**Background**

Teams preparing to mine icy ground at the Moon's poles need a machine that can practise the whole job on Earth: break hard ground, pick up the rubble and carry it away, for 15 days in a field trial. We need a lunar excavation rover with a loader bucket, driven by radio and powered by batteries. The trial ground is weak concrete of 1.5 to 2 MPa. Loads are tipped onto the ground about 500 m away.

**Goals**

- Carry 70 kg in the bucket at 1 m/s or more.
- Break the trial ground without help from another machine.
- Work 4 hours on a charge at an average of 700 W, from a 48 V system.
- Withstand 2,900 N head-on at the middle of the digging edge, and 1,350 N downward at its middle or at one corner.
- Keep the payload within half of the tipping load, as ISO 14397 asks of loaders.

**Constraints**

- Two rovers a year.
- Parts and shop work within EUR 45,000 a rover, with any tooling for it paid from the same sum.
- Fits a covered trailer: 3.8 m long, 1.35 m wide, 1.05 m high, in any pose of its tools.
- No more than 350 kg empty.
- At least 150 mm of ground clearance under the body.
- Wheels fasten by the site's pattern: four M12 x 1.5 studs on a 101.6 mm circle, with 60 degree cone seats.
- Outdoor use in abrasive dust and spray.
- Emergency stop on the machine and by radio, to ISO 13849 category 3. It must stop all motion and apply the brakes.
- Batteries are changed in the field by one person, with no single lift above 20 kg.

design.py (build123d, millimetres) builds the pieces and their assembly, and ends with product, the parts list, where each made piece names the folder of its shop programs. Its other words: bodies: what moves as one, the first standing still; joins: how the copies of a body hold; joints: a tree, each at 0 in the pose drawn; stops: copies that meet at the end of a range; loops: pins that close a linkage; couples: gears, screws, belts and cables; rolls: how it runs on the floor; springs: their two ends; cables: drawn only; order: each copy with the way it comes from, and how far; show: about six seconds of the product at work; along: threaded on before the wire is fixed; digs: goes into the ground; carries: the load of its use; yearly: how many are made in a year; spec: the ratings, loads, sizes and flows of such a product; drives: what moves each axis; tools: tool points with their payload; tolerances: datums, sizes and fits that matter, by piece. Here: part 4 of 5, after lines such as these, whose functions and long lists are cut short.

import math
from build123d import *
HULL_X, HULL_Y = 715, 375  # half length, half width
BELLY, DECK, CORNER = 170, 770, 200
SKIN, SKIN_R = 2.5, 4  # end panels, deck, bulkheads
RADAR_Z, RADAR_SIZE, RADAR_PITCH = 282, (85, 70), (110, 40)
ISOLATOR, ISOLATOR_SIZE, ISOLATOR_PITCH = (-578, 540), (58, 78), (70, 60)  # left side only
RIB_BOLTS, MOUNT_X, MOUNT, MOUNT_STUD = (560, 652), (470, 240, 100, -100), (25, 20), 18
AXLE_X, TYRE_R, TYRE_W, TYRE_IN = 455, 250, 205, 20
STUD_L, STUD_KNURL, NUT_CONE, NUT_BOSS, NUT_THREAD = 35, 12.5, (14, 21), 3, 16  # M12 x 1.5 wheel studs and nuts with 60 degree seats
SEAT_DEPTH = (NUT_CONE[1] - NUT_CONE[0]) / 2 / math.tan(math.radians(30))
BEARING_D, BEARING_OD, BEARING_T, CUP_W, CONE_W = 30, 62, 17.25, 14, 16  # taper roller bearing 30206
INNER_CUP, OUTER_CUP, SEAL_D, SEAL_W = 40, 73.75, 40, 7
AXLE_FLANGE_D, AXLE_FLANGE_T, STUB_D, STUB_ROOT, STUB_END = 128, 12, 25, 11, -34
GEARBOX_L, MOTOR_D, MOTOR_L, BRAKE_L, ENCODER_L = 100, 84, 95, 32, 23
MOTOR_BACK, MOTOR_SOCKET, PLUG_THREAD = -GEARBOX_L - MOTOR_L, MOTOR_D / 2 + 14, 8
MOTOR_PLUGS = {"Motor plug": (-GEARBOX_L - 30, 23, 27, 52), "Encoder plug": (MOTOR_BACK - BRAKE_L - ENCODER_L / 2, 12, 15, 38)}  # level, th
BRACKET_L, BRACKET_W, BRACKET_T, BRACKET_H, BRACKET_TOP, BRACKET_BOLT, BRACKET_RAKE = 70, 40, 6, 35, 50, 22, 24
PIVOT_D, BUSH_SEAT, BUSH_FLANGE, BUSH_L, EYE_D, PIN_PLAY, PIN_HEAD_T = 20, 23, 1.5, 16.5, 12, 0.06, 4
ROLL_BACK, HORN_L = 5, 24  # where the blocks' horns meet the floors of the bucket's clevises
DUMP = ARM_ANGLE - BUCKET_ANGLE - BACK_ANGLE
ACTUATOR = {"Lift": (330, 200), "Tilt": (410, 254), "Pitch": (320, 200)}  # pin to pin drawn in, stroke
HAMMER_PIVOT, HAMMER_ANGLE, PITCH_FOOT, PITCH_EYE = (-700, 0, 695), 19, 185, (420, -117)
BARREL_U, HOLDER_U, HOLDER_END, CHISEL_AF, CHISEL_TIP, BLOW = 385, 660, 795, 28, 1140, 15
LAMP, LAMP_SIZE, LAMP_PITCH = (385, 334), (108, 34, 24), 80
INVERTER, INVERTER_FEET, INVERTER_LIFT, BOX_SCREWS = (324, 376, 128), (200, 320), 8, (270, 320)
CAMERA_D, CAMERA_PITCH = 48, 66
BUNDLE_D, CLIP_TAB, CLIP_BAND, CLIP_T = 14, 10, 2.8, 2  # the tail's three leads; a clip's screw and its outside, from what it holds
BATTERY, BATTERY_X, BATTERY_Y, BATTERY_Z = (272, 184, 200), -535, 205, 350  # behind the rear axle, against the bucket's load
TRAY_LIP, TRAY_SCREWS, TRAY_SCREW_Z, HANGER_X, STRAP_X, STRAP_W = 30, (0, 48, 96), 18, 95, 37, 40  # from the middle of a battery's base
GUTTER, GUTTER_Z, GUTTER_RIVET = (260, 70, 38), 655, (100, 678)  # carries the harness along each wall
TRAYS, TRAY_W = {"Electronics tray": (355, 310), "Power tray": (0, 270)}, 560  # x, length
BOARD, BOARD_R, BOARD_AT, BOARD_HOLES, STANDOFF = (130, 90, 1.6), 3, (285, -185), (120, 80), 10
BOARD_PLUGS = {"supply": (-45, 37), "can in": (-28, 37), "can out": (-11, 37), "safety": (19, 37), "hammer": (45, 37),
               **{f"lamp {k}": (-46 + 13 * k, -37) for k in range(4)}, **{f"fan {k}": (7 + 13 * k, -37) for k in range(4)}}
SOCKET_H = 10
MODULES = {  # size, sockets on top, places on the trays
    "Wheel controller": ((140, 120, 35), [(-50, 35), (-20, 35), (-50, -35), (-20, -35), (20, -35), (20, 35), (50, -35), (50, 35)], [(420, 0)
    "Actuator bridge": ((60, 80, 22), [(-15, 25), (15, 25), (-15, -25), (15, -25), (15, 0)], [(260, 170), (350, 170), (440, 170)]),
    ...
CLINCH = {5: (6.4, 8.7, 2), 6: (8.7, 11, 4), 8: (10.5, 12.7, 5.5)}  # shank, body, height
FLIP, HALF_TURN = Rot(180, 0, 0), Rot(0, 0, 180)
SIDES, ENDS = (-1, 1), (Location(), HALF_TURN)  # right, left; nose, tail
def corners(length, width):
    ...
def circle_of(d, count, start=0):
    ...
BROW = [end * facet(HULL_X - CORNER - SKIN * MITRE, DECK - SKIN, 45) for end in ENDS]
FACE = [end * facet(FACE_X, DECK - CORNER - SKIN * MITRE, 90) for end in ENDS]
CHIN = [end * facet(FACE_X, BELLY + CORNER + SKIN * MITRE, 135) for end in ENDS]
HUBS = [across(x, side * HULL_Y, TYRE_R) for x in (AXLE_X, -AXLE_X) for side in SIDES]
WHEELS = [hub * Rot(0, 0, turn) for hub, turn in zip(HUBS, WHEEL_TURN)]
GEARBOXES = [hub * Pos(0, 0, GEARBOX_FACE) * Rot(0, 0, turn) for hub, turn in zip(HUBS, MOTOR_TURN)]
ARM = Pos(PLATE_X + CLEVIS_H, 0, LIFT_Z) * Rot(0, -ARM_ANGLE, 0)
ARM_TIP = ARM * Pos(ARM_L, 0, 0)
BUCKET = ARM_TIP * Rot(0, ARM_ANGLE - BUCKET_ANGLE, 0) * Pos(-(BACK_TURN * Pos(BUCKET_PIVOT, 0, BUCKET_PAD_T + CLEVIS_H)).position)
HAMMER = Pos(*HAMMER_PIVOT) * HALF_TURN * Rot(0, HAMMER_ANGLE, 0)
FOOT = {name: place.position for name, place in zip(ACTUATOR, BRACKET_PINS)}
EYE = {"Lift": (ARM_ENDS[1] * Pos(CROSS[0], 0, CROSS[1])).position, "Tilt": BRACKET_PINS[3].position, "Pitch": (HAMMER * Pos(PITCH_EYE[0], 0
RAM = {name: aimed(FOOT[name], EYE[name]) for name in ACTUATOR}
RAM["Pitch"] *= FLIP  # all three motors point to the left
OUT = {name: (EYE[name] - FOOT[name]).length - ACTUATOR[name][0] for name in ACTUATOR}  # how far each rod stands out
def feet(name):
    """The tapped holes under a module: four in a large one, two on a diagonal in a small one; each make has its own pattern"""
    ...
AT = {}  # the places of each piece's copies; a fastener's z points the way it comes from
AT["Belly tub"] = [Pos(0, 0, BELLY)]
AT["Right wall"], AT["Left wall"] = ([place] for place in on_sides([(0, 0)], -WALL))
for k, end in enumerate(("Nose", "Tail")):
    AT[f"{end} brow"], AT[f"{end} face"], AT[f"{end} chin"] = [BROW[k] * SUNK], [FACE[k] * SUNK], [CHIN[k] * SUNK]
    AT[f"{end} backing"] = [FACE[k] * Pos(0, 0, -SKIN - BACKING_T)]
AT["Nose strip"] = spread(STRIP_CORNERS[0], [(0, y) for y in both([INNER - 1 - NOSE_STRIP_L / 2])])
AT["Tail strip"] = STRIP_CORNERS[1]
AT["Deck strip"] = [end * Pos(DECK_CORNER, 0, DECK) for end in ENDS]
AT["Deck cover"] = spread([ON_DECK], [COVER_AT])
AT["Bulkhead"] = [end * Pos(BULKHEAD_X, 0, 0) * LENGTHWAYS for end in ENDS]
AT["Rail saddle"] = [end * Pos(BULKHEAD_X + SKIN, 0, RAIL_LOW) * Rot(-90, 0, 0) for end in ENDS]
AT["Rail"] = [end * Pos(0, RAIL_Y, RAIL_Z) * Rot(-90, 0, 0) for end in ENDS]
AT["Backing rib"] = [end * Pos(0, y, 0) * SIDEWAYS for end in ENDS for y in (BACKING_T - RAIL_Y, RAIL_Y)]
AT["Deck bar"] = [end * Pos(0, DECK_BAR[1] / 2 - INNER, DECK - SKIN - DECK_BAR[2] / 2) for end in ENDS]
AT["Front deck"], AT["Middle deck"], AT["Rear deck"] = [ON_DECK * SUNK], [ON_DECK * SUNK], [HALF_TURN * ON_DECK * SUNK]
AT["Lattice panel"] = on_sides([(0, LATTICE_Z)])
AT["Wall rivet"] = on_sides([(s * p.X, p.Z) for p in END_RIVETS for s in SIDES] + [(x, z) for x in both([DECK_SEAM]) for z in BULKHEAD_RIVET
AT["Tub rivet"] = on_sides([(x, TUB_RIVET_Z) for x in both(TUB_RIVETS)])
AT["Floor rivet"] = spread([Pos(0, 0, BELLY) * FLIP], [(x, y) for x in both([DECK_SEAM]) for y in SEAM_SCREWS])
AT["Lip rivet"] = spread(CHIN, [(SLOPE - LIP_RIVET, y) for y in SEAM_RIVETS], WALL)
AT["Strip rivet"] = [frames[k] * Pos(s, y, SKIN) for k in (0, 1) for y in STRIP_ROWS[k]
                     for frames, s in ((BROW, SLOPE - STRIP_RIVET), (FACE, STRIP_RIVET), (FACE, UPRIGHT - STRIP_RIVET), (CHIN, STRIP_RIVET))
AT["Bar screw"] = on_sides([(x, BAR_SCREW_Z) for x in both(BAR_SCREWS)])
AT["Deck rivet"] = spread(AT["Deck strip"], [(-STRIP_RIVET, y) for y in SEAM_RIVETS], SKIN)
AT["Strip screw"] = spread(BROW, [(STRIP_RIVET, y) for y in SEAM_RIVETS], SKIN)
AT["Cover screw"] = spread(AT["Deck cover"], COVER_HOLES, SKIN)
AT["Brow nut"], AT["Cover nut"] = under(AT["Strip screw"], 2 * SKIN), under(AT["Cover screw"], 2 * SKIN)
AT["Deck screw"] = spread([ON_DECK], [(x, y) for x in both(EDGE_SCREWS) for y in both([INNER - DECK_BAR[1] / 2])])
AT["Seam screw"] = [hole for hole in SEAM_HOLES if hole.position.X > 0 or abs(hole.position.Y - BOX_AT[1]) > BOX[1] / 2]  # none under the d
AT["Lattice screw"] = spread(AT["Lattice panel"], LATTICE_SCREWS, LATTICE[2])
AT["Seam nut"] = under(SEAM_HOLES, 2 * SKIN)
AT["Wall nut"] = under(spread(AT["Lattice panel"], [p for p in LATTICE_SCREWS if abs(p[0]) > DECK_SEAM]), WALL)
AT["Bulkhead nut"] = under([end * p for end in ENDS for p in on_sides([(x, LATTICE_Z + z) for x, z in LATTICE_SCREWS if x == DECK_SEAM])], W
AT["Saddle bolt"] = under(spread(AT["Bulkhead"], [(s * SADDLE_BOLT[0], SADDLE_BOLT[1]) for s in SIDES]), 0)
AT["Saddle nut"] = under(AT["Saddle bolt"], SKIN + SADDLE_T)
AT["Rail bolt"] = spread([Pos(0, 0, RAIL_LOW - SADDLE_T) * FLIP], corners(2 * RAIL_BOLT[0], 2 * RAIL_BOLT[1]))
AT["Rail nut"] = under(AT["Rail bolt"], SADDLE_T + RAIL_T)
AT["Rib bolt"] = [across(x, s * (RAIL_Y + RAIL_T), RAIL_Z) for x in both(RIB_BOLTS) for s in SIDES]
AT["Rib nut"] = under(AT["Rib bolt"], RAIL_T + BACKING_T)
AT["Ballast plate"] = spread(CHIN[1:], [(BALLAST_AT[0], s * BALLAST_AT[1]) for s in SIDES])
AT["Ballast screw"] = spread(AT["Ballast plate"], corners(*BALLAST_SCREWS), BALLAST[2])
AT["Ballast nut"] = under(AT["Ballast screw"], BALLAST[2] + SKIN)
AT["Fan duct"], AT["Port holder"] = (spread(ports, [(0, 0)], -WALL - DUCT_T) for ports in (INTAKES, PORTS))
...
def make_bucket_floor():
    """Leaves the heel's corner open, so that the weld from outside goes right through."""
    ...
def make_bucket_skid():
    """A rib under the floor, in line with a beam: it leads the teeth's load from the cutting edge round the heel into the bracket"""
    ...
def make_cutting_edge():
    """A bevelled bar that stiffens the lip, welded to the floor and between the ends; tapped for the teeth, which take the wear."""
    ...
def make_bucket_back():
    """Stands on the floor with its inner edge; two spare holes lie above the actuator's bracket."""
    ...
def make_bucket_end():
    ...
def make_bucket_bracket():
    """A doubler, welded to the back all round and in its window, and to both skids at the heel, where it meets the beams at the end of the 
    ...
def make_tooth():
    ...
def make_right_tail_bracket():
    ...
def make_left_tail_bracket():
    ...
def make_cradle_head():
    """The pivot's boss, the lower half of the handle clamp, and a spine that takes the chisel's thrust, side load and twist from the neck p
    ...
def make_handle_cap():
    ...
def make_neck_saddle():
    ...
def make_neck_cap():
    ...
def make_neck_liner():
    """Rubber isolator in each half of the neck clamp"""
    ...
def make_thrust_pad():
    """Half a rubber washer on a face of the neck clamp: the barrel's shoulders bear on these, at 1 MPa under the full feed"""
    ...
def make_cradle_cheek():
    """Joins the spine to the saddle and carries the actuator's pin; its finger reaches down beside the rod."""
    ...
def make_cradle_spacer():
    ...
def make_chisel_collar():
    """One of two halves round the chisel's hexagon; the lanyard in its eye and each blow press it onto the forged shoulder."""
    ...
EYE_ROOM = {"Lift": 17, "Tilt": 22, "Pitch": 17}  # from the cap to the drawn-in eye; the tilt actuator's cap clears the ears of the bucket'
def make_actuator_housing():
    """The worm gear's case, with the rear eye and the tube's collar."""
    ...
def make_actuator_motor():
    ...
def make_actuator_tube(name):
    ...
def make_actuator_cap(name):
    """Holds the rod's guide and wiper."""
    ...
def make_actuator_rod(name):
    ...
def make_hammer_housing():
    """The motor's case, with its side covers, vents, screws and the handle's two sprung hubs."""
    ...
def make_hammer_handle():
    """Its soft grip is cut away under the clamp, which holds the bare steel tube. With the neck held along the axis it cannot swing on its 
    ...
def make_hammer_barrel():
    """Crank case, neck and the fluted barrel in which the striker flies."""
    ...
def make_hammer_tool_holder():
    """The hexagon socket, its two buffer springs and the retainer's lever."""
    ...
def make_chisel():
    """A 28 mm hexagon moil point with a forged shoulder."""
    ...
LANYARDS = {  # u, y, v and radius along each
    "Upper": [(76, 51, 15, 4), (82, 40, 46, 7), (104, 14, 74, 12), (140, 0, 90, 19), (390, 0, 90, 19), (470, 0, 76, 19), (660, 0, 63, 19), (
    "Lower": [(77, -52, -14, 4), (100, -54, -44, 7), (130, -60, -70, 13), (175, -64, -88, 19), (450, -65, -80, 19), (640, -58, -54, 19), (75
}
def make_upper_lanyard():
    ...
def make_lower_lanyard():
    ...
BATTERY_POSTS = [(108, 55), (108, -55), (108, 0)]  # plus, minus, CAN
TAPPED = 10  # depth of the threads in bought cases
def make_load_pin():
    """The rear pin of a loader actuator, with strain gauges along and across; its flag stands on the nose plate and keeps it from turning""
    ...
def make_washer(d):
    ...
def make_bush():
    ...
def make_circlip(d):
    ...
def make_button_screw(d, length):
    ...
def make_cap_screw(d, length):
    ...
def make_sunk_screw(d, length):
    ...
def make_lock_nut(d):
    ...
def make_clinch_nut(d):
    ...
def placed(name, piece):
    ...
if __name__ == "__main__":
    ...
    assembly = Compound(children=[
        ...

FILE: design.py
        *placed("Actuator pin", make_actuator_pin()),  # Actuator pin
        *placed("Load pin", make_load_pin()),  # Load pin
        AT["Right beam"][0] * make_right_beam(),  # Right beam-1
        AT["Left beam"][0] * make_left_beam(),  # Left beam-1
        *placed("Pivot block", make_pivot_block()),  # Pivot block
        *placed("Block screw", make_cap_screw(10, 25)),  # Block screw
        *placed("Arm bush", make_bush()),  # Arm bush
        AT["Cross bar"][0] * make_cross_bar(),  # Cross bar-1
        *placed("Cross sleeve", make_cross_sleeve()),  # Cross sleeve
        AT["Cross pin"][0] * make_cross_pin(),  # Cross pin-1
        AT["Cutting edge"][0] * make_cutting_edge(),  # Cutting edge-1
        AT["Bucket floor"][0] * make_bucket_floor(),  # Bucket floor-1
        AT["Bucket back"][0] * make_bucket_back(),  # Bucket back-1
        AT["Bucket bracket"][0] * make_bucket_bracket(),  # Bucket bracket-1
        *placed("Bucket end", make_bucket_end()),  # Bucket end
        *placed("Bucket skid", make_bucket_skid()),  # Bucket skid
        *placed("Tooth", make_tooth()),  # Tooth
        *placed("Tooth screw", make_sunk_screw(8, 16)),  # Tooth screw
        *placed("Bucket washer", make_washer(10)),  # Bucket washer
        *placed("Bucket bolt", make_button_screw(10, 35)),  # Bucket bolt
        *placed("Bucket nut", make_lock_nut(10)),  # Bucket nut
        *placed("Eye bracket bolt", make_button_screw(8, 30)),  # Eye bracket bolt
        *placed("Eye bracket nut", make_lock_nut(8)),  # Eye bracket nut
        AT["Lift actuator housing"][0] * make_actuator_housing(),  # Lift actuator housing-1
        AT["Lift actuator motor"][0] * make_actuator_motor(),  # Lift actuator motor-1
        AT["Lift actuator tube"][0] * make_actuator_tube("Lift"),  # Lift actuator tube-1
        AT["Lift actuator cap"][0] * make_actuator_cap("Lift"),  # Lift actuator cap-1
        AT["Lift actuator rod"][0] * make_actuator_rod("Lift"),  # Lift actuator rod-1
        AT["Tilt actuator housing"][0] * make_actuator_housing(),  # Tilt actuator housing-1
        AT["Tilt actuator motor"][0] * make_actuator_motor(),  # Tilt actuator motor-1
        AT["Tilt actuator tube"][0] * make_actuator_tube("Tilt"),  # Tilt actuator tube-1
        AT["Tilt actuator cap"][0] * make_actuator_cap("Tilt"),  # Tilt actuator cap-1
        AT["Tilt actuator rod"][0] * make_actuator_rod("Tilt"),  # Tilt actuator rod-1
        AT["Pitch actuator housing"][0] * make_actuator_housing(),  # Pitch actuator housing-1
        AT["Pitch actuator motor"][0] * make_actuator_motor(),  # Pitch actuator motor-1
        AT["Pitch actuator tube"][0] * make_actuator_tube("Pitch"),  # Pitch actuator tube-1
        AT["Pitch actuator cap"][0] * make_actuator_cap("Pitch"),  # Pitch actuator cap-1
        AT["Pitch actuator rod"][0] * make_actuator_rod("Pitch"),  # Pitch actuator rod-1
        AT["Right tail bracket"][0] * make_right_tail_bracket(),  # Right tail bracket-1
        AT["Left tail bracket"][0] * make_left_tail_bracket(),  # Left tail bracket-1
        *placed("Tail bolt", make_button_screw(10, 30)),  # Tail bolt
        *placed("Tail nut", make_lock_nut(10)),  # Tail nut
        *placed("Chin bolt", make_button_screw(8, 25)),  # Chin bolt
        *placed("Chin nut", make_lock_nut(8)),  # Chin nut
        *placed("Ballast plate", make_ballast_plate()),  # Ballast plate
        *placed("Ballast screw", make_cap_screw(8, 50)),  # Ballast screw
        *placed("Ballast nut", make_clinch_nut(8)),  # Ballast nut
        AT["Tail pin"][0] * make_tail_pin(),  # Tail pin-1
        AT["Keeper screw"][0] * make_button_screw(5, 10),  # Keeper screw-1
        AT["Cradle head"][0] * make_cradle_head(),  # Cradle head-1
        *placed("Cradle bush", make_bush()),  # Cradle bush
        *placed("Cradle cheek", make_cradle_cheek()),  # Cradle cheek
        *placed("Cradle bolt", make_cap_screw(8, 80)),  # Cradle bolt
        *placed("Cradle nut", make_lock_nut(8)),  # Cradle nut
        AT["Cradle pin"][0] * make_cradle_pin(),  # Cradle pin-1
        *placed("Cradle spacer", make_cradle_spacer()),  # Cradle spacer
        AT["Handle cap"][0] * make_handle_cap(),  # Handle cap-1
        *placed("Handle screw", make_cap_screw(6, 75)),  # Handle screw
        *placed("Handle nut", make_lock_nut(6)),  # Handle nut
        AT["Neck saddle"][0] * make_neck_saddle(),  # Neck saddle-1
        AT["Neck cap"][0] * make_neck_cap(),  # Neck cap-1
        *placed("Neck liner", make_neck_liner()),  # Neck liner
        *placed("Thrust pad", make_thrust_pad()),  # Thrust pad
        *placed("Neck washer", make_washer(8)),  # Neck washer
        *placed("Neck screw", make_cap_screw(8, 30)),  # Neck screw
        AT["Hammer housing"][0] * make_hammer_housing(),  # Hammer housing-1
        AT["Hammer handle"][0] * make_hammer_handle(),  # Hammer handle-1
        AT["Hammer barrel"][0] * make_hammer_barrel(),  # Hammer barrel-1
        AT["Hammer tool holder"][0] * make_hammer_tool_holder(),  # Hammer tool holder-1
        AT["Chisel"][0] * make_chisel(),  # Chisel-1
        AT["Upper lanyard"][0] * make_upper_lanyard(),  # Upper lanyard-1
        AT["Lower lanyard"][0] * make_lower_lanyard(),  # Lower lanyard-1
        *placed("Chisel collar", make_chisel_collar()),  # Chisel collar
        *placed("Collar screw", make_cap_screw(6, 35)),  # Collar screw
        *placed("Collar nut", make_lock_nut(6)),  # Collar nut

        *placed("Pivot circlip", make_circlip(PIVOT_D)),  # Pivot circlip
        *placed("Eye circlip", make_circlip(EYE_D)),  # Eye circlip
    ])

# ---------------------------------------------------------------- parts list


def made(material, finish, *names):
    return {name: {"folder": name.lower().replace(" ", "_"), "material": material, "finish": finish} for name in names}


def bought(what, material, finish, grams, **more):
    return {"bought": what, "material": material, "finish": finish, "grams": grams, **more}


def threads(d, pitch, start, end, at=((0, 0),), male=False):
    return [{"male": male, "d": d, "pitch": pitch, "from": [x, y, start], "to": [x, y, end]} for x, y in at]


def socket_thread(name):
    level, d, _, _ = MOTOR_PLUGS[name]
    return [{"male": True, "d": d, "pitch": 1, "from": [0, MOTOR_SOCKET - PLUG_THREAD - 3, level], "to": [0, MOTOR_SOCKET, level]}]


STANDARD = {
    "CLINCH M5": ["Seam nut", "Wall nut", "Bulkhead nut", "Button nut", "Tray clinch nut", "Brow nut", "Cover nut"],
    "CLINCH M6": ["Gusset clinch nut"],
    "GLAND M16": ["Gland"],
    "ISO4762 M3x6": ["Standoff screw", "Board screw"],
    "ISO4762 M6x20": ["Gearbox screw"],
    "ISO4762 M6x35": ["Collar screw"],
    "ISO4762 M6x75": ["Handle screw"],
    "ISO4762 M8x30": ["Neck screw"],
    "ISO4762 M8x35": ["Hub screw"],
    "ISO4762 M8x50": ["Tie screw", "Ballast screw"],
    "ISO4762 M8x80": ["Cradle bolt"],
    "ISO4762 M10x25": ["Rib bolt", "Block screw"],
    "ISO7089 M10": ["Bucket washer"],
    "ISO7380 M4x10": ["Radar screw", "Isolator screw", "Camera screw", "Lamp screw", "Module screw"],
    "ISO7380 M5x10": ["Deck screw", "Seam screw", "Strip screw", "Cover screw", "Inverter screw", "Keeper screw"],
    "ISO7380 M5x12": ["Box screw", "Tray wall screw"],
    "ISO7380 M5x16": ["Bar screw", "Lattice screw", "Button screw", "Bell screw"],
    "ISO7380 M6x16": ["Clip screw", "Earth stud", "Strap screw", "Hanger screw", "Battery tray screw"],
    "ISO7380 M6x25": ["Gusset screw", "Gusset bolt"],
    "ISO7380 M8x16": ["Hub cap screw"],
    "ISO7380 M8x20": ["Saddle bolt", "Rail bolt", "Bracket screw"],
    "ISO7380 M8x25": ["Chin bolt"],
    "ISO7380 M8x30": ["Eye bracket bolt"],
    "ISO7380 M10x20": ["Clevis screw"],
    "ISO7380 M10x30": ["Tail bolt"],
    "ISO7380 M10x35": ["Bucket bolt"],
    "ISO7380 M10x40": ["Plate bolt"],
    "ISO7040 M6": ["Mount nut", "Tray nut", "Clip nut", "Earth nut", "Gusset nut", "Handle nut", "Collar nut"],
    "ISO7040 M8": ["Saddle nut", "Rail nut", "Eye bracket nut", "Chin nut", "Cradle nut"],
    "ISO7040 M10": ["Rib nut", "Plate nut", "Bucket nut", "Tail nut"],
    "ISO10642 M8x16": ["Tooth screw"],
    "ORING 132x2": ["Hub O-ring"],
    "TAPPING 3.5x13": ["Vent screw", "Louvre screw", "Port screw"],
    "TAPPING 3.5x35": ["Fan screw"],
}
WHEEL_UNIT = "airless wheel 500 x 205, rubber tread, polyurethane spokes, 4 x 101.6 with 60 degree cone seats"
GEARMOTOR = "brushless servo motor 48 V 750 W 3000 rpm with planetary gearbox 60:1, spring brake 2.4 N m, Hall sensors and encoder"
HAMMER_UNIT = "demolition hammer: universal motor 230 V 1750 W, crank and air-cushion cylinder, 41 J, 1300 blows/min, double insulated, remote relay, 28 mm chisel"
STOP_BUTTON, PALM_BUTTON = "emergency stop button 22 mm, 40 mm head, twist release, IP65", "emergency stop palm button 110 mm, latching, 2 NC"
INVERTER_UNIT = "sine inverter 48 V to 230 V, 3000 W, IP54 with fan filters and touch-proof sealed plugs, with earth-fault protection"
ACTUATOR_RATING = {**dict.fromkeys(("Lift", "Tilt"), "6000 N, 12000 N static, 12 mm/s"), "Pitch": "2500 N, 5000 N static, 25 mm/s"}
MODULE_RATINGS = {
    "Wheel controller": ("dual brushless motor controller 60 V, 2 x 40 A, CAN, with brake outputs and safe torque off", "black anodised aluminium", 600),
    "Actuator bridge": ("H-bridge motor driver 24 V 15 A, CAN, with current limit, suppression and inputs for potentiometer and load pin", "red anodised aluminium", 110),
    "Computer": ("fanless computer 12 V 25 W with CAN, wireless network and satellite receiver", "dark grey paint", 900),
    "Stop receiver": ("wireless emergency stop receiver 12 V 2 W, 2 NC", "yellow plastic", 120),
    "Inertial unit": ("inertial measurement unit 5 V 0.5 W, USB", "orange plastic", 40),
    "Main fuse": ("fuse 250 A 80 V in its holder", "black plastic", 150),
    "Logic fuse": ("fuse 5 A 80 V in its holder", "black plastic", 30),
    "Energy meter": ("battery energy meter 48 V 0.5 W with 300 A shunt, CAN", "blue plastic", 220),
    "Contactor": ("main contactor 250 A 80 V, coil 12 V 6 W with suppressor, mirror contact and switched precharge", "black plastic", 450),
    "Safety relay": ("two-channel safety relay 12 V 3 W, ISO 13849 category 3, cross-fault detection, feedback input, 4 NO contacts 6 A, sealed", "yellow plastic", 250),
    "Fuse block": ("covered fuse block 80 V 250 A with minus bar and branch fuses 80, 80, 80 and 30 A", "black plastic", 500),
    "Actuator converter": ("DC converter 48 V to 24 V, 960 W", "aluminium", 1200),
    "Actuator fuse block": ("covered blade fuse block 32 V 65 A with minus bar and branch fuses 15, 15, 15 and 4 A, one way spare", "black plastic", 130),
    "Logic converter": ("DC converter 48 V to 12 V, 120 W", "aluminium", 350),
}
PIECES = {
    **made("aluminium 5052-H32", "aluminium", "Belly tub", "Right wall", "Left wall", "Nose brow", "Nose face", "Nose chin", "Tail brow", "Tail face", "Tail chin",
           "Nose strip", "Tail strip", "Bulkhead", "Nose backing", "Tail backing", "Backing rib", "Hub tie", "Tie foot", "Tie shim", "Front deck", "Middle deck", "Rear deck", "Battery tray",
           "Deck strip", "Deck cover", "Battery strap", "Cable gutter", "Electronics tray", "Power tray", "Right gusset", "Left gusset"),
    **made("aluminium 6061-T6", "aluminium", "Rail", "Rail saddle", "Deck bar", "Lattice panel", "Hub housing", "Gearbox bell", "Hub cap", "Nose plate", "Battery post", "Tray hanger",
           "Actuator bracket", "Right beam", "Left beam", "Pivot block", "Cross bar", "Cradle head", "Handle cap", "Neck saddle", "Neck cap"),
    **made("alloy steel 42CrMo4", "zinc steel", "Axle", "Pivot pin", "Tail pin", "Actuator pin", "Cradle pin", "Cross pin", "Cross sleeve"),
    **made("structural steel S355", "#4d4644 oiled steel", "Bucket floor", "Bucket back", "Bucket end", "Bucket bracket", "Bucket skid", "Cutting edge"),
    **made("structural steel S355", "black paint", "Chisel collar", "Ballast plate"),
    **made("structural steel S355", "zinc steel", "Cradle cheek", "Right tail bracket", "Left tail bracket"),
    **made("mild steel S235", "zinc steel", "Pivot clevis"),
    **made("wear steel 450 HB", "grey paint", "Tooth"),
    **made("acetal (POM)", "black plastic", "Cradle spacer"),
    **made("ASA", "black plastic", "Vent louvre", "Fan louvre", "Fan duct", "Port holder"),
    **made("PC", "#d9dbe3 plastic", "Deck box"),
    **made("rubber EPDM", "black rubber", "Neck liner", "Thrust pad"),
    **made("foam", "black foam", "Battery pad", "Oval filter", "Round filter"),
    **made("FR4", "green", "Control board"),
    **{name: {"bought": size, "finish": {"Gland": "black plastic", "Hub O-ring": "black rubber"}.get(name, "zinc steel")} for size, names in STANDARD.items() for name in names},
    **{f"{name} rivet": bought("blind rivet 4.8 x 12, dome, aluminium, grip 6 to 8", "aluminium", "aluminium", 1.4, set=True) for name in ("Wall", "Tub", "Floor", "Lip", "Gutter")},
    **{f"{name} rivet": bought("blind rivet 4.8 x 10, dome, aluminium, grip 4 to 6", "aluminium", "aluminium", 1.3, set=True) for name in ("Strip", "Deck")},
    **{name: bought("self-clinching nut, thread 8 x 1.25, for a 10.5 hole", "steel", "zinc steel", 3.5, threads=threads(8, 1.25, CLINCH[8][2], -0.9)) for name in ("Tie nut", "Ballast nut")},
    "Neck washer": bought("wedge-lock washer pair M8, 8.7 x 13.5 x 2.5", "hardened steel", "zinc steel", 1.5),
    "Box washer": bought("large or penny washer ISO7093 M5, 15 x 1, zinc steel", "mild steel", "zinc steel", 1.2),
    "Cord clip": bought("cushioned cable clamp for an 8 mm cord, 15 wide, hole 6.4", "zinc steel", "zinc steel", 10),
    "Bundle clip": bought("cushioned cable clamp for a 14 mm bundle, 15 wide, hole 6.4", "zinc steel", "zinc steel", 14),
    "Gland insert": bought("multiple sealing insert for an M16 cable gland, 2 x 4 mm", "rubber EPDM", "black rubber", 0.6),
    "Earth tag": bought("insulated earth ring lug for 2.5 mm2, hole 6.4", "copper, tinned", "tin", 1.2),
    **{name: bought("hex lock nut M16x1.5, 19 across flats, 2.8 high", "brass", "nickel", 3, threads=threads(16, 1.5, 0, 2.8)) for name in ("Gland nut", "Antenna nut")},
    **{name: bought("parallel key DIN6885 A 8 x 7 x 32, steel C45", "steel C45", "bright steel", 13.5) for name in ("Axle key", "Gearbox key")},
    **{name: bought("flanged composite bush 20 x 23 x 16.5, flange 30", "steel with bronze and PTFE lining", "tin-plated steel", 16) for name in ("Arm bush", "Cradle bush")},
    "Pivot circlip": bought("shaft circlip DIN 471 20 x 1.2, groove 19 x 1.3", "spring steel", "blackened steel", 1.3, flexible=True),
    "Eye circlip": bought("shaft circlip DIN 471 12 x 1, groove 11.5 x 1.1", "spring steel", "blackened steel", 0.5, flexible=True),
    "Standoff": bought("hexagon standoff M3 x 10, female-female, 5.5 across flats, brass", "brass", "nickel", 1.8, threads=threads(3, 0.5, 0, STANDOFF)),
    "Rubber mount": bought("hollow low-frequency rubber mount 25 x 20 M6, two studs 18 mm, damped silicone, 5 N/mm each way, captive", "rubber and zinc steel", "black rubber", 32,
                           threads=threads(6, 1, 0, -MOUNT_STUD, male=True) + threads(6, 1, MOUNT[1], MOUNT[1] + MOUNT_STUD, male=True)),
    "Tyre": bought(WHEEL_UNIT, "rubber", "#4a4b4d rubber", 5000),
    "Wheel spokes": bought(WHEEL_UNIT, "polyurethane", "#23262d plastic", 4200),
    "Wheel centre": bought(WHEEL_UNIT, "aluminium", "#85827c paint", 3200),
    "Wheel stud": bought("knurled press-in wheel stud M12x1.5 x 35, class 10.9, for a 12.5 hole", "steel", "zinc steel", 37, threads=threads(12, 1.5, -AXLE_FLANGE_T, -STUD_L, male=True)),
    "Wheel nut": bought("closed wheel nut M12x1.5, 60 degree cone seat, 21 across flats, class 10", "steel", "zinc steel", 45, threads=threads(12, 1.5, -SEAT_DEPTH, NUT_THREAD)),
    "Bearing cup": bought("taper roller bearing 30206, 30 x 62 x 17.25", "bearing steel 100Cr6", "ground steel", 76),
    "Bearing cone": bought("taper roller bearing 30206, 30 x 62 x 17.25", "bearing steel 100Cr6", "ground steel", 154),
    "Shaft seal": bought("rotary shaft seal 40 x 62 x 7, type AS, nbr", "rubber", "black rubber", 27),
    "Axle locknut": bought("self-locking slotted bearing nut M30 x 1.5", "steel", "zinc steel", 55, threads=threads(BEARING_D, 1.5, 0, 9)),
    "Coupling": bought("jaw coupling half, size 28, 65 across, bore 25 with keyway 8, taper clamping ring with 8 screws, grips 280 N m", "aluminium", "aluminium", 340),
    "Coupling spider": bought("spider for a size 28 jaw coupling, 64 Shore D, 200 N m, 400 N m peak", "polyurethane", "green plastic", 40),
    "Gearbox case": bought(GEARMOTOR, "steel", "aluminium", 2000),
    "Gearbox output": bought(GEARMOTOR, "steel", "bright steel", 1000),
    "Motor stator": bought(GEARMOTOR, "steel and copper", "black paint", 1700, threads=socket_thread("Motor plug")),
    "Motor rotor": bought(GEARMOTOR, "steel", "bright steel", 800),
    "Motor brake": bought(GEARMOTOR, "steel", "dark grey paint", 600),
    "Motor encoder": bought(GEARMOTOR, "plastic", "black plastic", 100, threads=socket_thread("Encoder plug")),
    "Motor plug": bought("straight servo power plug M23, 6 poles, 28 A, keyed, IP67", "zinc", "nickel", 90, threads=threads(23, 1, -PLUG_THREAD, 0)),
    "Encoder plug": bought("straight signal plug M12, 12 poles, keyed, screened, IP67", "TPU and brass", "black plastic", 18, threads=threads(12, 1, -PLUG_THREAD, 0)),
    "Hammer housing": bought(HAMMER_UNIT, "PA6-GF30 over the motor", "#24465a plastic", 8200),
    "Hammer handle": bought(HAMMER_UNIT, "steel with a soft grip", "dark grey plastic", 900),
    "Hammer barrel": bought(HAMMER_UNIT, "aluminium and steel", "aluminium", 6200),
    "Hammer tool holder": bought(HAMMER_UNIT, "steel", "blackened steel", 2400),
    "Chisel": bought(HAMMER_UNIT, "hardened steel", "#55514e steel", 2380),
    **{f"{name} lanyard": bought("elastic shock cord lanyard in a ruffled webbing sleeve, 300 N", "rubber and webbing", "#2b2a28 fabric", 250, flexible=True) for name in LANYARDS},
    "Battery": bought("lithium iron phosphate battery 51.2 V 30 Ah, 100 A lasting, 200 A for 10 s, with its own fuse, protection board (BMS) on CAN, thermistor and handle", "cells in an ABS case", "#20304a plastic", 15000),
    "Inverter filter": bought(INVERTER_UNIT, "polyester felt", "white fabric", 3),
    "Inverter": bought(INVERTER_UNIT, "aluminium", "#4db4d7 paint", 6000,
                       threads=threads(5, 0.8, 0, TAPPED, [(x - 20, y) for x, y in corners(*INVERTER_FEET)]) + threads(5, 0.8, INVERTER[2], INVERTER[2] - TAPPED - 2, corners(*BOX_SCREWS))),
    "Fan": bought("axial fan 80 x 80 x 25, 12 V 2 W, IP55", "PBT-GF30", "black plastic", 75),
    "Side radar": bought("short-range radar sensor 5 V 2 W, USB", "plastic", "#38393a plastic", 180, threads=threads(4, 0.7, 0, -TAPPED, corners(*RADAR_PITCH))),
    "Load pin": bought("two-axis load measuring pin 12 x 40, 15 kN, breaks at 45 kN, with amplifier 5 V 0.2 W, IP67", "stainless steel", "stainless steel", 85),
    "Isolator switch": bought("battery isolator switch 60 V 250 A with a charging socket fused at 25 A", "plastic", "light grey plastic", 300, threads=threads(4, 0.7, 0, -TAPPED, corners(*ISOLATOR_PITCH))),
    "Camera": bought("fisheye camera 5 V 2 W, USB, IP67", "aluminium and glass", "dark grey plastic", 140, threads=threads(4, 0.7, 0, -TAPPED, circle_of(CAMERA_PITCH, 2, 90))),
    "Stop button body": bought(STOP_BUTTON, "PA6", "yellow plastic", 14, threads=threads(22, 1.5, -13, -0.5, male=True)),
    "Stop button head": bought(STOP_BUTTON, "PA6", "red plastic", 14),
    "Stop button contacts": bought("contact block 2 NC on its fixing ring, for a 22 mm button", "PA6", "grey plastic", 32, threads=threads(22, 1.5, 0, 11)),
    "Deck stop button base": bought(PALM_BUTTON, "PA6", "#34353a plastic", 260),
    "Deck stop button head": bought(PALM_BUTTON, "PA6", "#f07a28 plastic", 90),
    "Lamp": bought("amber LED flasher lamp 12 V 3 W, IP67", "PC", "#ff9420 plastic", 70, threads=threads(4, 0.7, 0, TAPPED, circle_of(LAMP_PITCH, 2))),
    "Satellite antenna": bought("satellite navigation antenna, M16 stud", "ASA", "dark grey plastic", 110, threads=threads(16, 1.5, 0, -12, male=True)),
    "Stub antenna": bought("stub antenna 2.4 GHz and 900 MHz, two leads, M16 stud", "ASA", "black plastic", 60, threads=threads(16, 1.5, 0, -12, male=True)),
    **{name: bought(what, "electronics in a case", finish, grams, threads=threads(4, 0.7, 0, TAPPED, feet(name))) for name, (what, finish, grams) in MODULE_RATINGS.items()},
}
for name, (_, stroke) in ACTUATOR.items():
    unit = f"electric linear actuator 24 V, {ACTUATOR_RATING[name]}, stroke {stroke}, eye {EYE_ROOM[name]} clear when drawn in, self-locking lead screw, limit switches and potentiometer, IP66"
    for part, material, finish, grams in (("housing", "aluminium", "black paint", 1000), ("motor", "steel", "zinc steel", 1000), ("tube", "aluminium", "#d8dadc paint", 2 * stroke),
                                          ("cap", "PA6", "black plastic", 50), ("rod", "stainless steel", "stainless steel", 3 * stroke)):
        PIECES[f"{name} actuator {part}"] = bought(unit, material, finish, grams)

# ---------------------------------------------------------------- bodies, joints and drives


def copies(*names):
    return [f"{name}-{k + 1}" for name in names for k in range(len(AT[name]))]


def share(k, count, *names):
    """The k-th of count equal shares of each piece's copies."""
    return [copy for name in names for copy in copies(name)[k * len(AT[name]) // count:(k + 1) * len(AT[name]) // count]]


def place_of(copy):
    name, _, number = copy.rpartition("-")
    return AT[name][int(number) - 1]


def way(frame, x=0, y=0, z=1):
    """A direction of a frame, in the product."""
    return [round(v, 6) for v in ((frame * Pos(x, y, z)).position - frame.position).normalized()]


def point(frame, x=0, y=0, z=0):
    return (frame * Pos(x, y, z)).position


def actuator_case(name):
    return copies(*(f"{name} actuator {part}" for part in ("housing", "motor", "tube", "cap")))


WHEEL_NAMES = ["front right wheel", "front left wheel", "rear right wheel", "rear left wheel"]
HAMMER_CASE = copies("Hammer housing", "Hammer handle", "Hammer barrel", "Hammer tool holder")
GEAR_RATIO = 60
BODIES = {  # the stop buttons' heads and the fans' impellers move inside their units, and are left on the hull
    "hull": ["Belly tub-1"],
    "arm": copies("Right beam", "Left beam", "Pivot block", "Block screw", "Arm bush", "Cross bar", "Cross sleeve", "Cross pin") + ["Eye circlip-6", "Eye circlip-7"],
    "bucket": copies("Bucket floor", "Bucket back", "Bucket end", "Cutting edge", "Bucket bracket", "Bucket skid", "Tooth", "Tooth screw", "Bucket washer", "Bucket bolt", "Bucket nut", "Eye bracket bolt", "Eye bracket nut")
    + share(1, 2, "Pivot clevis", "Pivot pin") + ["Pivot circlip-3", "Pivot circlip-4", "Actuator bracket-4", "Actuator pin-2", "Eye circlip-4"],
    "hammer": HAMMER_CASE + ["Eye circlip-5"] + copies("Cradle head", "Cradle bush", "Cradle cheek", "Cradle bolt", "Cradle nut", "Cradle pin", "Cradle spacer", "Handle cap",
                                                       "Handle screw", "Handle nut", "Neck saddle", "Neck cap", "Neck liner", "Thrust pad", "Neck washer", "Neck screw", "Upper lanyard", "Lower lanyard"),
    "chisel": copies("Chisel", "Chisel collar", "Collar screw", "Collar nut"),
}
JOINTS = [
    # The arm goes from 33 degrees below level to 22 above, the bucket 122 degrees between its stops on the arm, the hammer from 17.5 to 45 below level
    # Lift and tilt are no box: the tilt actuator starts from the hull, so stroke and stops give the floor 21 degrees back to 28 down with the arm lowest, 10 back to 46 down at the top.
    {"name": "lift", "type": "hinge", "on": "hull", "moves": "arm", "at": ARM.position, "axis": [0, -1, 0], "range": [-12, 43], "after": {"tilt": -63}},
    {"name": "tilt", "type": "hinge", "on": "arm", "moves": "bucket", "at": ARM_TIP.position, "axis": [0, -1, 0], "range": [DUMP, ROLL_BACK], "after": {"lift": 18}},
    {"name": "pitch", "type": "hinge", "on": "hull", "moves": "hammer", "at": HAMMER_PIVOT, "axis": [0, 1, 0], "range": [-26, 1.5]},
    # The chisel floats between the hammer's anvil and its retainer, which end this slide
    {"name": "blow", "type": "slide", "on": "hammer", "moves": "chisel", "at": point(HAMMER, HOLDER_END), "axis": way(HAMMER, 1, 0, 0), "range": [0, BLOW]},
]
DRIVES = [
    # The controllers limit the wheels' net push and speed in every pose, by the slope of the bucket's floor, which the actuators' potentiometers give:
    #   10 degrees down to 28 back   2880 N   1.3 m/s
    #   30 degrees down to 45 back   1700 N   0.5 m/s
    #   steeper, either way          1000 N   0.1 m/s
    #   chisel grounded              1600 N   0.1 m/s
    # That puts at most 9 kN into the loader's actuators and 2.7 kN into the hammer's, against 12 and 5 static. At 10 kN a load pin stops the wheels
    # An actuator has one force, and its lever changes: rated holds over the working range, peak as drawn. The brake is its self-locking screw
    {"joint": "lift", "by": ["Lift actuator tube-1", "Lift actuator rod-1"], "rated": 700, "peak": 900, "speed": 3, "brake": True},
    {"joint": "tilt", "by": ["Tilt actuator tube-1", "Tilt actuator rod-1"], "rated": 350, "peak": 450, "speed": 6, "brake": True, "with": "lift"},
    {"joint": "pitch", "by": ["Pitch actuator tube-1", "Pitch actuator rod-1"], "rated": 500, "peak": 900, "speed": 3.3, "brake": True},
    {"joint": "blow", "by": ["Hammer tool holder-1", "Chisel-1"], "rated": 2700, "peak": 2700, "speed": 650},
]
LOOPS, COUPLES = [], []
for name, link in zip(ACTUATOR, ("arm", "bucket", "hammer")):
    case, ram = f"{name.lower()} actuator", f"{name.lower()} rod"
    BODIES[case], BODIES[ram] = actuator_case(name), copies(f"{name} actuator rod")
    JOINTS += [{"name": f"{case} swing", "type": "hinge", "on": "hull", "moves": case, "at": FOOT[name], "axis": [0, 1, 0]},
               {"name": f"{name.lower()} stroke", "type": "slide", "on": case, "moves": ram, "at": point(RAM[name], ACTUATOR[name][0] - EYE_ROOM[name]), "axis": way(RAM[name], 1, 0, 0),
                "range": [-OUT[name], ACTUATOR[name][1] - OUT[name]]}]
    LOOPS.append({"between": [ram, link], "at": EYE[name], "axis": [0, 1, 0]})
for k, wheel in enumerate(WHEEL_NAMES):
    rotor = wheel.replace("wheel", "rotor")
    BODIES[wheel] = share(k, 4, "Axle", "Bearing cone", "Axle locknut", "Axle key", "Coupling", "Coupling spider", "Gearbox key", "Gearbox output", "Wheel stud", "Wheel nut",
                          "Tyre", "Wheel spokes", "Wheel centre", "Hub cap", "Hub cap screw")
    BODIES[rotor] = share(k, 4, "Motor rotor")
    JOINTS += [{"name": wheel, "type": "hinge", "on": "hull", "moves": wheel, "at": point(HUBS[k], z=OUTER_CUP), "axis": [0, 1, 0]},
               {"name": rotor, "type": "hinge", "on": "hull", "moves": rotor, "at": point(GEARBOXES[k], z=-GEARBOX_L), "axis": [0, 1, 0]}]
    COUPLES.append({"follows": rotor, "drive": wheel, "ratio": GEAR_RATIO, "between": share(k, 4, "Motor rotor", "Gearbox output"), "unit": True})
    DRIVES.append({"joint": wheel, "by": share(k, 4, "Motor stator", "Motor rotor"), "rated": 100, "peak": 180, "speed": 300, "brake": True})

WALLS = ["Right wall-1", "Left wall-1"]

JOINS = [
    # TIG fillets on the backing plates and hub ties
    *[[foot, f"Hub tie-{k + 1}", "weld"] for k in (0, 1) for foot in share(k, 2, "Tie foot")],
    *[[rib, f"{end} backing-1", "weld"] for k, end in enumerate(("Nose", "Tail")) for rib in share(k, 2, "Backing rib")],
    # MIG on the bucket: heel, ends and cutting edge are welded right through from outside, unbroken, then stitched inside (leg 4, 60 in every 120);
    # bracket and skids have unbroken fillets of leg 4 and a full corner weld to each other, dressed flush. Beads are not drawn
    ["Bucket back-1", "Bucket floor-1", "weld"], ["Bucket bracket-1", "Bucket back-1", "weld"], ["Cutting edge-1", "Bucket floor-1", "weld"],
    *[[end, sheet, "weld"] for end in copies("Bucket end") for sheet in ("Bucket back-1", "Bucket floor-1", "Cutting edge-1")],
    *[[skid, sheet, "weld"] for skid in copies("Bucket skid") for sheet in ("Bucket floor-1", "Bucket bracket-1", "Cutting edge-1")],
    # contact adhesive on foam and rubber
    *[[pad, on, "glue"] for pad, on in zip(copies("Battery pad"), copies("Battery strap"))],
    *[[rubber, half, "glue"] for k, half in enumerate(copies("Neck saddle", "Neck cap")) for rubber in share(k, 2, "Neck liner", "Thrust pad")],
    # self-clinching nuts are held by sheet that flows into their undercut
    *[[nut, WALLS[k], "press"] for k in (0, 1) for nut in share(k, 2, "Wall nut")],
    *[[nut, f"Bulkhead-{k + 1}", "press"] for k in (0, 1) for nut in share(k, 2, "Seam nut", "Bulkhead nut")],
    *[[nut, f"Battery tray-{k + 1}", "press"] for k in (0, 1) for nut in share(k, 2, "Tray clinch nut")],
    *[[nut, f"{end} brow-1", "press"] for k, end in enumerate(("Nose", "Tail")) for nut in share(k, 2, "Brow nut")],
    *[[nut, "Front deck-1", "press"] for nut in copies("Cover nut")],
    *[[nut, "Tail chin-1", "press"] for nut in copies("Ballast nut")],
    *[[nut, f"{side} gusset-1", "press"] for k, side in enumerate(("Right", "Left")) for nut in share(k, 2, "Gusset clinch nut")],
    *[[nut, foot, "press"] for k, foot in zip((0, 1, 3, 2), copies("Tie foot")) for nut in share(k, 4, "Tie nut")],
    # interference fits
    *[[ring, f"Hub housing-{k + 1}", "press"] for k in range(4) for ring in share(k, 4, "Bearing cup", "Shaft seal")],
    *[[stud, f"Axle-{k + 1}", "press"] for k in range(4) for stud in share(k, 4, "Wheel stud")],
    *[[bush, f"Pivot block-{k + 1}", "press"] for k in range(4) for bush in share(k, 4, "Arm bush")],
    *[[bush, "Cradle head-1", "press"] for bush in copies("Cradle bush")],
    ["Gland insert-1", copies("Gland")[-1], "press"],
    # split clamps, each with two M6 through-bolts and lock nuts at 5 N m
    *[[half, "Hammer handle-1", "clamp"] for half in copies("Cradle head", "Handle cap")],
    *[[half, "Chisel-1", "clamp"] for half in copies("Chisel collar")],
    *[[f"{name} lanyard-1", "Hammer handle-1", "tie"] for name in LANYARDS],
]

# ---------------------------------------------------------------- order of assembly

ABOVE = [0, 0, 1]
IN_DECK = [copy for copy in copies("Gland", "Gland nut") if place_of(copy).position.Z > DECK - 2 * SKIN]


def put(names, direction=None, travel=60):
    step = {"put": names if isinstance(names, list) else [names]}
    return {**step, "from": direction, "travel": travel} if direction else step


def fit(names, travel=45, sign=1):
    """Steps that bring copies in along their own axes."""
    batches = {}
    for copy in names:
        batches.setdefault((copy.rpartition("-")[0], *way(place_of(copy), z=sign)), []).append(copy)
    return [put(batch, list(key[1:]), travel) for key, batch in batches.items()]


def fit_inside(names, travel, inward=0, outward=0, middle=0):
    """Steps for fasteners that come down through the open deck, along the hull away from x = middle, across it toward its middle plane, and in along their axes."""
    batches = {}
    for copy in names:
        place = place_of(copy)
        path = [tuple(travel * v for v in way(place)), (0, math.copysign(outward, place.position.Y), 0), (inward * SIDES[place.position.X < middle], 0, 0), (0, 0, DECK - BELLY)]
        batches.setdefault(tuple(move for move in path if any(move)), []).append(copy)
    return [{"put": batch, "path": path} for path, batch in batches.items()]


def fit_behind_flange(names):
    """Steps for a hub's screws, which come in sideways behind the axle's flange."""
    steps = []
    for copy in names:
        place = place_of(copy)
        aside = place.position.X - math.copysign(AXLE_X, place.position.X)
        steps.append({"put": [copy], "path": [*moves(place, (0, 0, 55)), [math.copysign(60, aside), 0, 0]]})
    return steps


def group(name, steps, direction, travel):
    """Built on the bench, then brought in."""
    return [{"group": name, "steps": steps}, put(f"@{name}", direction, travel)]


def moves(frame, *steps):
    return [list(point(frame, *step) - frame.position) for step in steps]


def on_end(k, *names):
    """The copies in the front (0) or the rear (1) half."""
    return [copy for copy in copies(*names) if (place_of(copy).position.X < 0) == k]


# The harness is laid and plugged before the lattice panels and the deck close the hull, and has no step of its own
ORDER = [put("Belly tub-1")]
for k in (0, 1):
    ORDER += group(f"bulkhead {k + 1}", [put(f"Bulkhead-{k + 1}"), *fit(share(k, 2, "Seam nut", "Bulkhead nut"), 10), put(f"Rail saddle-{k + 1}", way(FACE[k])),
                                         *fit(share(k, 2, "Saddle bolt", "Saddle nut"))], ABOVE, 200)
ORDER += fit(["Earth stud-2", "Earth tag-3", "Earth nut-2"], 60)
ORDER += fit(copies("Floor rivet"))
for k, wall in enumerate(WALLS):
    steps = [put(wall), *fit(share(k, 2, "Wall nut")), *fit(share(k, 2, "Oval filter", "Round filter", "Fan duct", "Port holder", "Vent louvre", "Fan louvre", "Fan", "Side radar"), sign=-1),
             put(f"Deck bar-{k + 1}", [0, -SIDES[k], 0]), put(f"Cable gutter-{k + 1}", [0, -SIDES[k], 0]),
             *fit(share(k, 2, "Port screw", "Vent screw", "Louvre screw", "Fan screw", "Radar screw", "Bar screw", "Gutter rivet"))]
    ORDER += group(f"side {k + 1}", steps, [0, SIDES[k], 0], 100)
ORDER += fit(copies("Tub rivet"))
# Each coupling half's clamping ring is drawn up on the bench, from the jaws' side.
# Service: a hub draws off outward, and its spider with it, while the gearmotor hangs on its two bell screws. A rear gearmotor leaves with batteries and trays in place:
# unplug it, slide the unbolted tie to the bulkhead, bring the gearmotor inboard and forward, and tip its bell up through the rear deck's opening.
for k, hub in enumerate(HUBS):
    outer_cone, inner_cone, axle_half, motor_half = share(k, 4, "Bearing cone", "Coupling")
    steps = [put(share(k, 4, "Hub housing")), *fit([*share(k, 4, "Bearing cup"), outer_cone, *share(k, 4, "Shaft seal")], 70),
             *group(f"axle {k + 1}", [put(share(k, 4, "Axle")), *fit(share(k, 4, "Wheel stud"), 140)], way(hub), 150), *fit([inner_cone, *share(k, 4, "Axle locknut")], 70),
             {"put": share(k, 4, "Axle key"), "path": moves(WHEELS[k], (6, 0, 0), (0, 0, -60))}, *fit([axle_half], 60),
             *fit(share(k, 4, "Hub O-ring"), 100, -1)]
    motor = [put(share(k, 4, "Gearbox case", "Gearbox output", "Motor stator", "Motor rotor", "Motor brake", "Motor encoder")), *fit(share(k, 4, "Gearbox key")),
             *fit([motor_half, *share(k, 4, "Coupling spider", "Gearbox bell", "Gearbox screw")], 70)]
    ORDER += [{"group": f"gearmotor {k + 1}", "steps": motor}, {"put": [f"@gearmotor {k + 1}"], "path": moves(hub, (0, 0, -55), (0, 600, 0))},
              *fit(share(k, 4, "Bell screw")), *group(f"hub {k + 1}", steps, way(hub), 120), *fit_behind_flange(share(k, 4, "Hub screw"))]
for k, end in enumerate(ENDS):
    steps = [put(f"Hub tie-{k + 1}"), *(put(foot, way(end, 0, s, 0)) for s, foot in zip(SIDES, share(k, 2, "Tie foot"))), *fit(share(k, 2, "Tie nut"), 10)]
    ORDER += [{"group": f"tie {k + 1}", "steps": steps}, {"put": [f"@tie {k + 1}"], "path": moves(end, (-80, 0, 0), (0, 0, 300), (500, 0, 0))}]
    ORDER.append({"put": share(k, 2, "Tie shim"), "path": moves(end, (-80, 0, 0), (0, 0, 200))})
ORDER += fit_behind_flange(copies("Tie screw")) + fit(copies(*MOTOR_PLUGS))
ORDER += [{"put": copies("Isolator switch"), "path": [[0, -40, 0], [0, 0, 300]]}, *fit(copies("Isolator screw"))]
for k, rail in enumerate(copies("Rail")[::-1]):
    steps = [put(f"Battery tray-{k + 1}"), *fit(share(k, 2, "Tray clinch nut"), 10), *fit(share(k, 2, "Tray hanger", "Battery post", "Battery tray screw")), put(rail, ABOVE),
             *fit(share(k, 2, "Hanger screw", "Rubber mount", "Mount nut"), 100)]
    if rail == "Rail-1":
        steps += fit(copies("Bundle clip") + share(1, 2, "Clip screw", "Clip nut"), 100)
    ORDER += group(f"rail {k + 1}", steps, [-1, 0, 0], 1400)
ORDER += [*fit_inside(copies("Rail bolt"), 40, -60, 50), *fit_inside(copies("Rail nut"), 20, -60, 50), *fit(copies("Tray wall screw"))]
for k, end in enumerate(("Nose", "Tail")):
    ORDER += group(f"{end} frame", [put(f"{end} backing-1"), put(share(k, 2, "Backing rib"), way(FACE[k], z=-1), 200)], way(FACE[k]), 200)
ORDER += [*fit_inside(copies("Rib bolt"), 90), *fit_inside(copies("Rib nut"), 17, 130)]
for k, end in enumerate(("Nose", "Tail")):
    steps = [put(f"{end} brow-1"), *fit(share(k, 2, "Brow nut"), 10), *fit([copy for copy in on_end(k, "Gland", "Gland nut") if copy not in IN_DECK]),
             *fit(share(k, 2, "Camera"), sign=-1), *fit(share(k, 2, "Camera screw"))]
    if end == "Nose":
        steps += [put(copies("Stop button body", "Stop button head"), way(BROW[0])), *fit(copies("Stop button contacts", "Gland insert"))]
    ORDER += [*group(f"{end} underside", [put(f"{end} chin-1"), *fit(on_end(k, "Ballast nut"), 10)], way(CHIN[k], -1, 0, 0), 300),
              *fit([f"{end} face-1"]), *group(f"{end} top", steps, way(BROW[k]), 80)]
ORDER += fit(copies("Wall rivet", "Lip rivet", "Nose strip", "Tail strip", "Strip rivet"))
ORDER += fit(copies("Ballast plate", "Ballast screw"), 60)
for k, side in enumerate(("Right", "Left")):
    ORDER += group(f"{side} prop", [put(f"{side} gusset-1"), *fit(share(k, 2, "Gusset clinch nut"), 10)], way(BROW[0]), 60)
ORDER += fit(copies("Gusset bolt", "Nose plate", "Plate bolt", "Gusset screw")) + fit_inside(copies("Gusset nut"), 20, 200)
ORDER += [*fit_inside(copies("Plate nut"), 18, 250, 50), *fit(share(0, 2, "Pivot clevis") + copies("Actuator bracket")[:3]),
          *fit(copies("Clevis screw", "Bracket screw", "Chin bolt", "Right tail bracket", "Left tail bracket", "Tail bolt")),
          *fit_inside(copies("Chin nut"), 30, 80), *fit_inside(copies("Tail nut"), 30, 200)]
BATTERY_WAY = [[0, 0, TRAY_LIP + 3], [175, 0, 0], [0, 0, DECK - BATTERY_Z]]
ORDER.append({"put": copies("Battery"), "path": BATTERY_WAY})
for k in (0, 1):
    ORDER += [{"group": f"strap {k + 1}", "steps": [put(f"Battery strap-{k + 1}"), put(f"Battery pad-{k + 1}", [0, 0, -1])]},
              {"put": [f"@strap {k + 1}"], "path": BATTERY_WAY}]
ORDER += fit(copies("Strap screw"))
for name, (x, length) in TRAYS.items():
    carried = copies(*MODULES, "Module screw", "Standoff", "Standoff screw", "Control board", "Board screw")
    steps = [put(f"{name}-1"), *fit([copy for copy in carried if abs(place_of(copy).position.X - x) < length / 2])]
    ORDER += group(name.lower(), steps, ABOVE, 260)
ORDER += fit(copies("Tray nut"))

for k in range(4):
    ORDER.append({"group": f"block {k + 1}", "steps": [put(f"Pivot block-{k + 1}"), *fit(share(k, 4, "Arm bush"))]})
for k, side in enumerate(("Right", "Left")):
    steps = [put(f"{side} beam-1"), put(f"@block {k + 1}", way(ARM, -1, 0, 0), 90), put(f"@block {4 - k}", way(ARM, 1, 0, 0), 90),
             *fit(share(k, 4, "Block screw") + share(3 - k, 4, "Block screw") + [f"Cross sleeve-{2 - k}"])]
    ORDER.append({"group": f"beam {k + 1}", "steps": steps})
LOAD_PIN_WAY = [[0, -BRACKET_W - 5, 0], [30, 0, 0]]  # its flag comes down inside the row of screws
ORDER += group("arm", [put("Cross bar-1"), put("@beam 1", [0, -1, 0]), put("@beam 2", [0, 1, 0])], [1, 0, 0], 80)
ORDER += [*fit(share(0, 2, "Pivot pin"), 60), put(actuator_case("Lift") + ["Lift actuator rod-1"], way(RAM["Lift"]), 150),
          *fit(["Cross pin-1"], 220), {"put": ["Load pin-1"], "path": LOAD_PIN_WAY},
          put(actuator_case("Tilt") + ["Tilt actuator rod-1"], way(RAM["Tilt"]), 150), {"put": ["Load pin-2"], "path": LOAD_PIN_WAY}]
steps = [put("Bucket floor-1"), put("Cutting edge-1", way(BUCKET, 1, 0, 0)), put("Bucket back-1", way(BUCKET)), put("Bucket end-1", [0, -1, 0]), put("Bucket end-2", [0, 1, 0]),
         *fit(copies("Bucket bracket")), *fit(copies("Bucket skid", "Tooth"), sign=-1), *fit(copies("Tooth screw") + share(1, 2, "Pivot clevis") + ["Actuator bracket-4"]),
         *fit(copies("Bucket washer", "Bucket bolt", "Bucket nut", "Eye bracket bolt", "Eye bracket nut"))]
ORDER += [*group("bucket", steps, [1, 0, 0], 120), *fit(share(1, 2, "Pivot pin") + ["Actuator pin-2"], 60)]
steps = [put("Cradle head-1"), *fit(copies("Cradle bush")), put("Cradle cheek-1", [0, 1, 0]), put("Neck saddle-1", [0, -1, 0]), put("Cradle cheek-2", [0, -1, 0]),
         *fit(copies("Cradle bolt", "Cradle nut"), 90), put("Neck liner-1", way(HAMMER)), put(share(0, 2, "Thrust pad"), way(HAMMER))]
ORDER += [*group("cradle", steps, way(BROW[1]), 120), *fit(["Tail pin-1", "Keeper screw-1"], 90),
          put(actuator_case("Pitch") + ["Pitch actuator rod-1"], way(CHIN[1]), 120), put(copies("Cradle spacer"), way(HAMMER, z=-1)),
          *fit(["Actuator pin-1", "Cradle pin-1"], 80), *fit(copies("Pivot circlip", "Eye circlip"), 10),
          put(HAMMER_CASE + ["Chisel-1"], way(HAMMER), 200), put("Handle cap-1", way(HAMMER)),
          *group("neck clamp", [put("Neck cap-1"), put("Neck liner-2", way(HAMMER, z=-1)), put(share(1, 2, "Thrust pad"), way(HAMMER, z=-1))], way(HAMMER), 80),
          put("Chisel collar-1", way(HAMMER)), put("Chisel collar-2", way(HAMMER, z=-1)),
          *fit(copies("Neck washer", "Handle screw", "Neck screw", "Collar screw"), 80), *fit(copies("Handle nut", "Collar nut"), 15),
          *({"put": [f"{name} lanyard-1"], "in_place": "tied"} for name in LANYARDS)]
ORDER += fit(copies("Lattice panel", "Lattice screw"))
ORDER += group("front deck", [put("Front deck-1"), *fit(copies("Cover nut"), 10),
                              *fit(on_end(0, "Deck strip", "Deck rivet", "Deck cover", "Cover screw", "Lamp", "Lamp screw", "Satellite antenna", "Stub antenna", "Antenna nut"))], ABOVE, 60)
ORDER += group("middle deck", [put("Middle deck-1"), *fit(copies("Button nut")), put(copies("Deck stop button base", "Deck stop button head"), ABOVE), *fit(copies("Button screw"))], ABOVE, 60)
ORDER += group("rear deck", [put("Rear deck-1"), *fit(on_end(1, "Deck strip", "Deck rivet", "Lamp", "Lamp screw") + IN_DECK),
                             put(copies("Inverter", "Inverter filter"), ABOVE), *fit(copies("Inverter screw")),
                             *fit(copies("Cord clip") + share(0, 2, "Clip screw", "Clip nut") + ["Earth tag-1", "Earth stud-1", "Earth tag-2", "Earth nut-1"])], ABOVE, 60)
ORDER += fit(copies("Deck screw", "Seam screw", "Strip screw")) + fit(copies("Deck box", "Box washer", "Box screw"), 140)
for k, hub in enumerate(HUBS):
    ORDER.append(put(share(k, 4, "Tyre", "Wheel spokes", "Wheel centre"), way(hub), 220))
ORDER += fit(copies("Wheel nut", "Hub cap", "Hub cap screw"), 120)

# ---------------------------------------------------------------- harness

BEND = 3.6  # bend radius, in cable diameters
POWER_LANE, SIGNAL_LANE, LANE_X, LANE_Y, LANE_PITCH = 1, -1, 195, 311, 9  # from nose to tail: power along the left wall, most signals along the right
MOTOR_DROP, MOTOR_RUN = (540, -205), (400, TYRE_R)  # front and rear: x where motor leads leave the trays; their level below
# Only a battery's own plugged leads lie in its way out. The tail's leads are clipped along the left rail, between the batteries. The rear deck's hang in loops,
# the inverter's between the batteries and the lamps' at the walls, so that it lifts 300 and stands on the middle deck
INVERTER_LOOP, LAMP_LOOP = (-240, 555), (-225, -325, 360, 440)  # x down, (x up, y,) lowest level
BUNDLE = {"pitch": (-3.2, -1.2), "hammer": (3.4, -1.6), "camera": (0.4, 4.4)}  # y and z in the clips
FREE_RUNS = {side: iter([(LANE_Y + LANE_PITCH * k, GUTTER_Z + LANE_PITCH * row) for row in (1, 2, 3) for k in range(3)]) for side in SIDES}
RED, BLACK, GREY, ORANGE, VIOLET, YELLOW, GREEN = (f"{colour} rubber" for colour in ("red", "black", "grey", "orange", "#6b3fa0", "yellow", "green-yellow"))


def socket(name, k, copy=0):
    (_, _, height), sockets, _ = MODULES[name]
    return AT[name][copy] * Pos(*sockets[k], height + SOCKET_H)


def plug(name):
    return AT["Control board"][0] * Pos(*BOARD_PLUGS[name], BOARD[2])


def post(copy, k):
    return AT["Battery"][copy] * Pos(*BATTERY_POSTS[k], BATTERY[2] + SOCKET_H)


def behind(name, depth, copy=0, at=(0, 0)):
    """The terminal on the back of a fitting."""
    return AT[name][copy] * Pos(*at, -depth) * FLIP


def lane(side, start=1):
    """The next free run along a gutter and through both bulkheads, from the front (1) or from the rear (-1)."""
    y, z = next(FREE_RUNS[side])
    return [(s * start * LANE_X, side * y, z) for s in (1, -1)]


def along_rail(lead, end):
    """From a gutter's end down behind the bulkhead, through the clips on the left rail, and up behind the batteries' way to the level of a point."""
    aside, up = BUNDLE[lead]
    _, y, z = point(AT["Bundle clip"][0], 0, aside - BUNDLE_D / 2 - CLIP_TAB, up + BUNDLE_D / 2 + CLIP_BAND)
    return [(-LANE_X, y, z), (end.X, y, z), (end.X, y, end.Z)]


def rounded(d, corners_):
    """Straight runs on the hull, joined by bends."""
    points = [Vector(p) for p in corners_]
    runs = [(b - a).normalized() for a, b in zip(points, points[1:])]
    through = [["hull", points[0], runs[0]]]
    for corner, before, after in zip(points[1:], runs, runs[1:]):
        setback = BEND * d * math.tan(math.radians(before.get_angle(after) / 2))
        through += [["hull", corner - before * setback, before], ["hull", corner + after * setback, after]]
    return through + [["hull", points[-1], runs[-1]]]


def stub(terminal, level, d):
    """A lead leaves an upright terminal as far as its level, any other by two bend radii."""
    at = terminal.position
    return [at, (at.X, at.Y, level) if abs(way(terminal)[2]) == 1 else point(terminal, z=2 * BEND * d)]


def cable(d, finish, start, end, level, via=(), end_level=None):
    return {"d": d, "finish": finish, "through": rounded(d, [*stub(start, level, d), *via, *stub(end, end_level or level, d)[::-1]])}


def hanging(end, y, low, body, terminal):
    """Down a brow, then in a loop to a terminal that moves."""
    turn, onward = ENDS[end], SIDES[abs(terminal.position.X) > HULL_X]
    return [["hull", point(BROW[end], 150, y, 62), way(BROW[end], 1, 0, -0.1)], ["hull", point(turn, HULL_X + 24, y - 20, 540), way(turn, 0.1, -0.1, -1)],
            ["hull", point(turn, HULL_X + 24 + 50 * onward, y - 45, low), way(turn, onward, 0, 0)], [body, terminal.position, way(terminal, z=-1)]]


def outdoor(d, start, level, via, gland, low, body, terminal, depth=45, lead=None):
    """Out through a brow's gland, which it makes for from a depth behind it."""
    place = AT["Gland"][gland]
    end, turn = int(place.position.X < 0), point(place, z=-depth)
    inside = rounded(d, [*stub(start, level, d), *via, *(along_rail(lead, turn) if lead else ()), turn, point(place, z=28)])
    return {"d": d, "finish": BLACK, "through": inside + hanging(end, (BROW[end].inverse() * place).position.Y, low, body, terminal)}


def motor_cable(k, encoder):
    """From a wheel controller, over the tray's edge and down to a gearmotor's plug."""
    end, side = k // 2, SIDES[k % 2]
    name, d, finish, y, level = (("Motor plug", 9, ORANGE, 159, 625), ("Encoder plug", 5, GREY, 25, 610))[encoder]
    x, low, terminal = MOTOR_DROP[end], MOTOR_RUN[end], AT[name][k] * Pos(0, 0, MOTOR_PLUGS[name][3])
    return cable(d, finish, socket("Wheel controller", 4 + 2 * encoder + (k + end) % 2, end), terminal, level, [(x, side * y, level), (x, side * y, low)], low)


def lamp_cable(k):
    side, (down, up, y, low) = SIDES[k % 2], LAMP_LOOP
    if k < 2:
        run = lane(side)
        via = [*run, (down, side * y, run[-1][2] - 30), (down, side * y, low), (up, side * y, low), (up, side * y, 742)]
    else:
        via = [(LAMP[0] - 50, side * 295, 742)]
    return cable(4, GREY, plug(f"lamp {k}"), behind("Lamp", 8, 3 - k), 696 + 6 * k, via, 742)
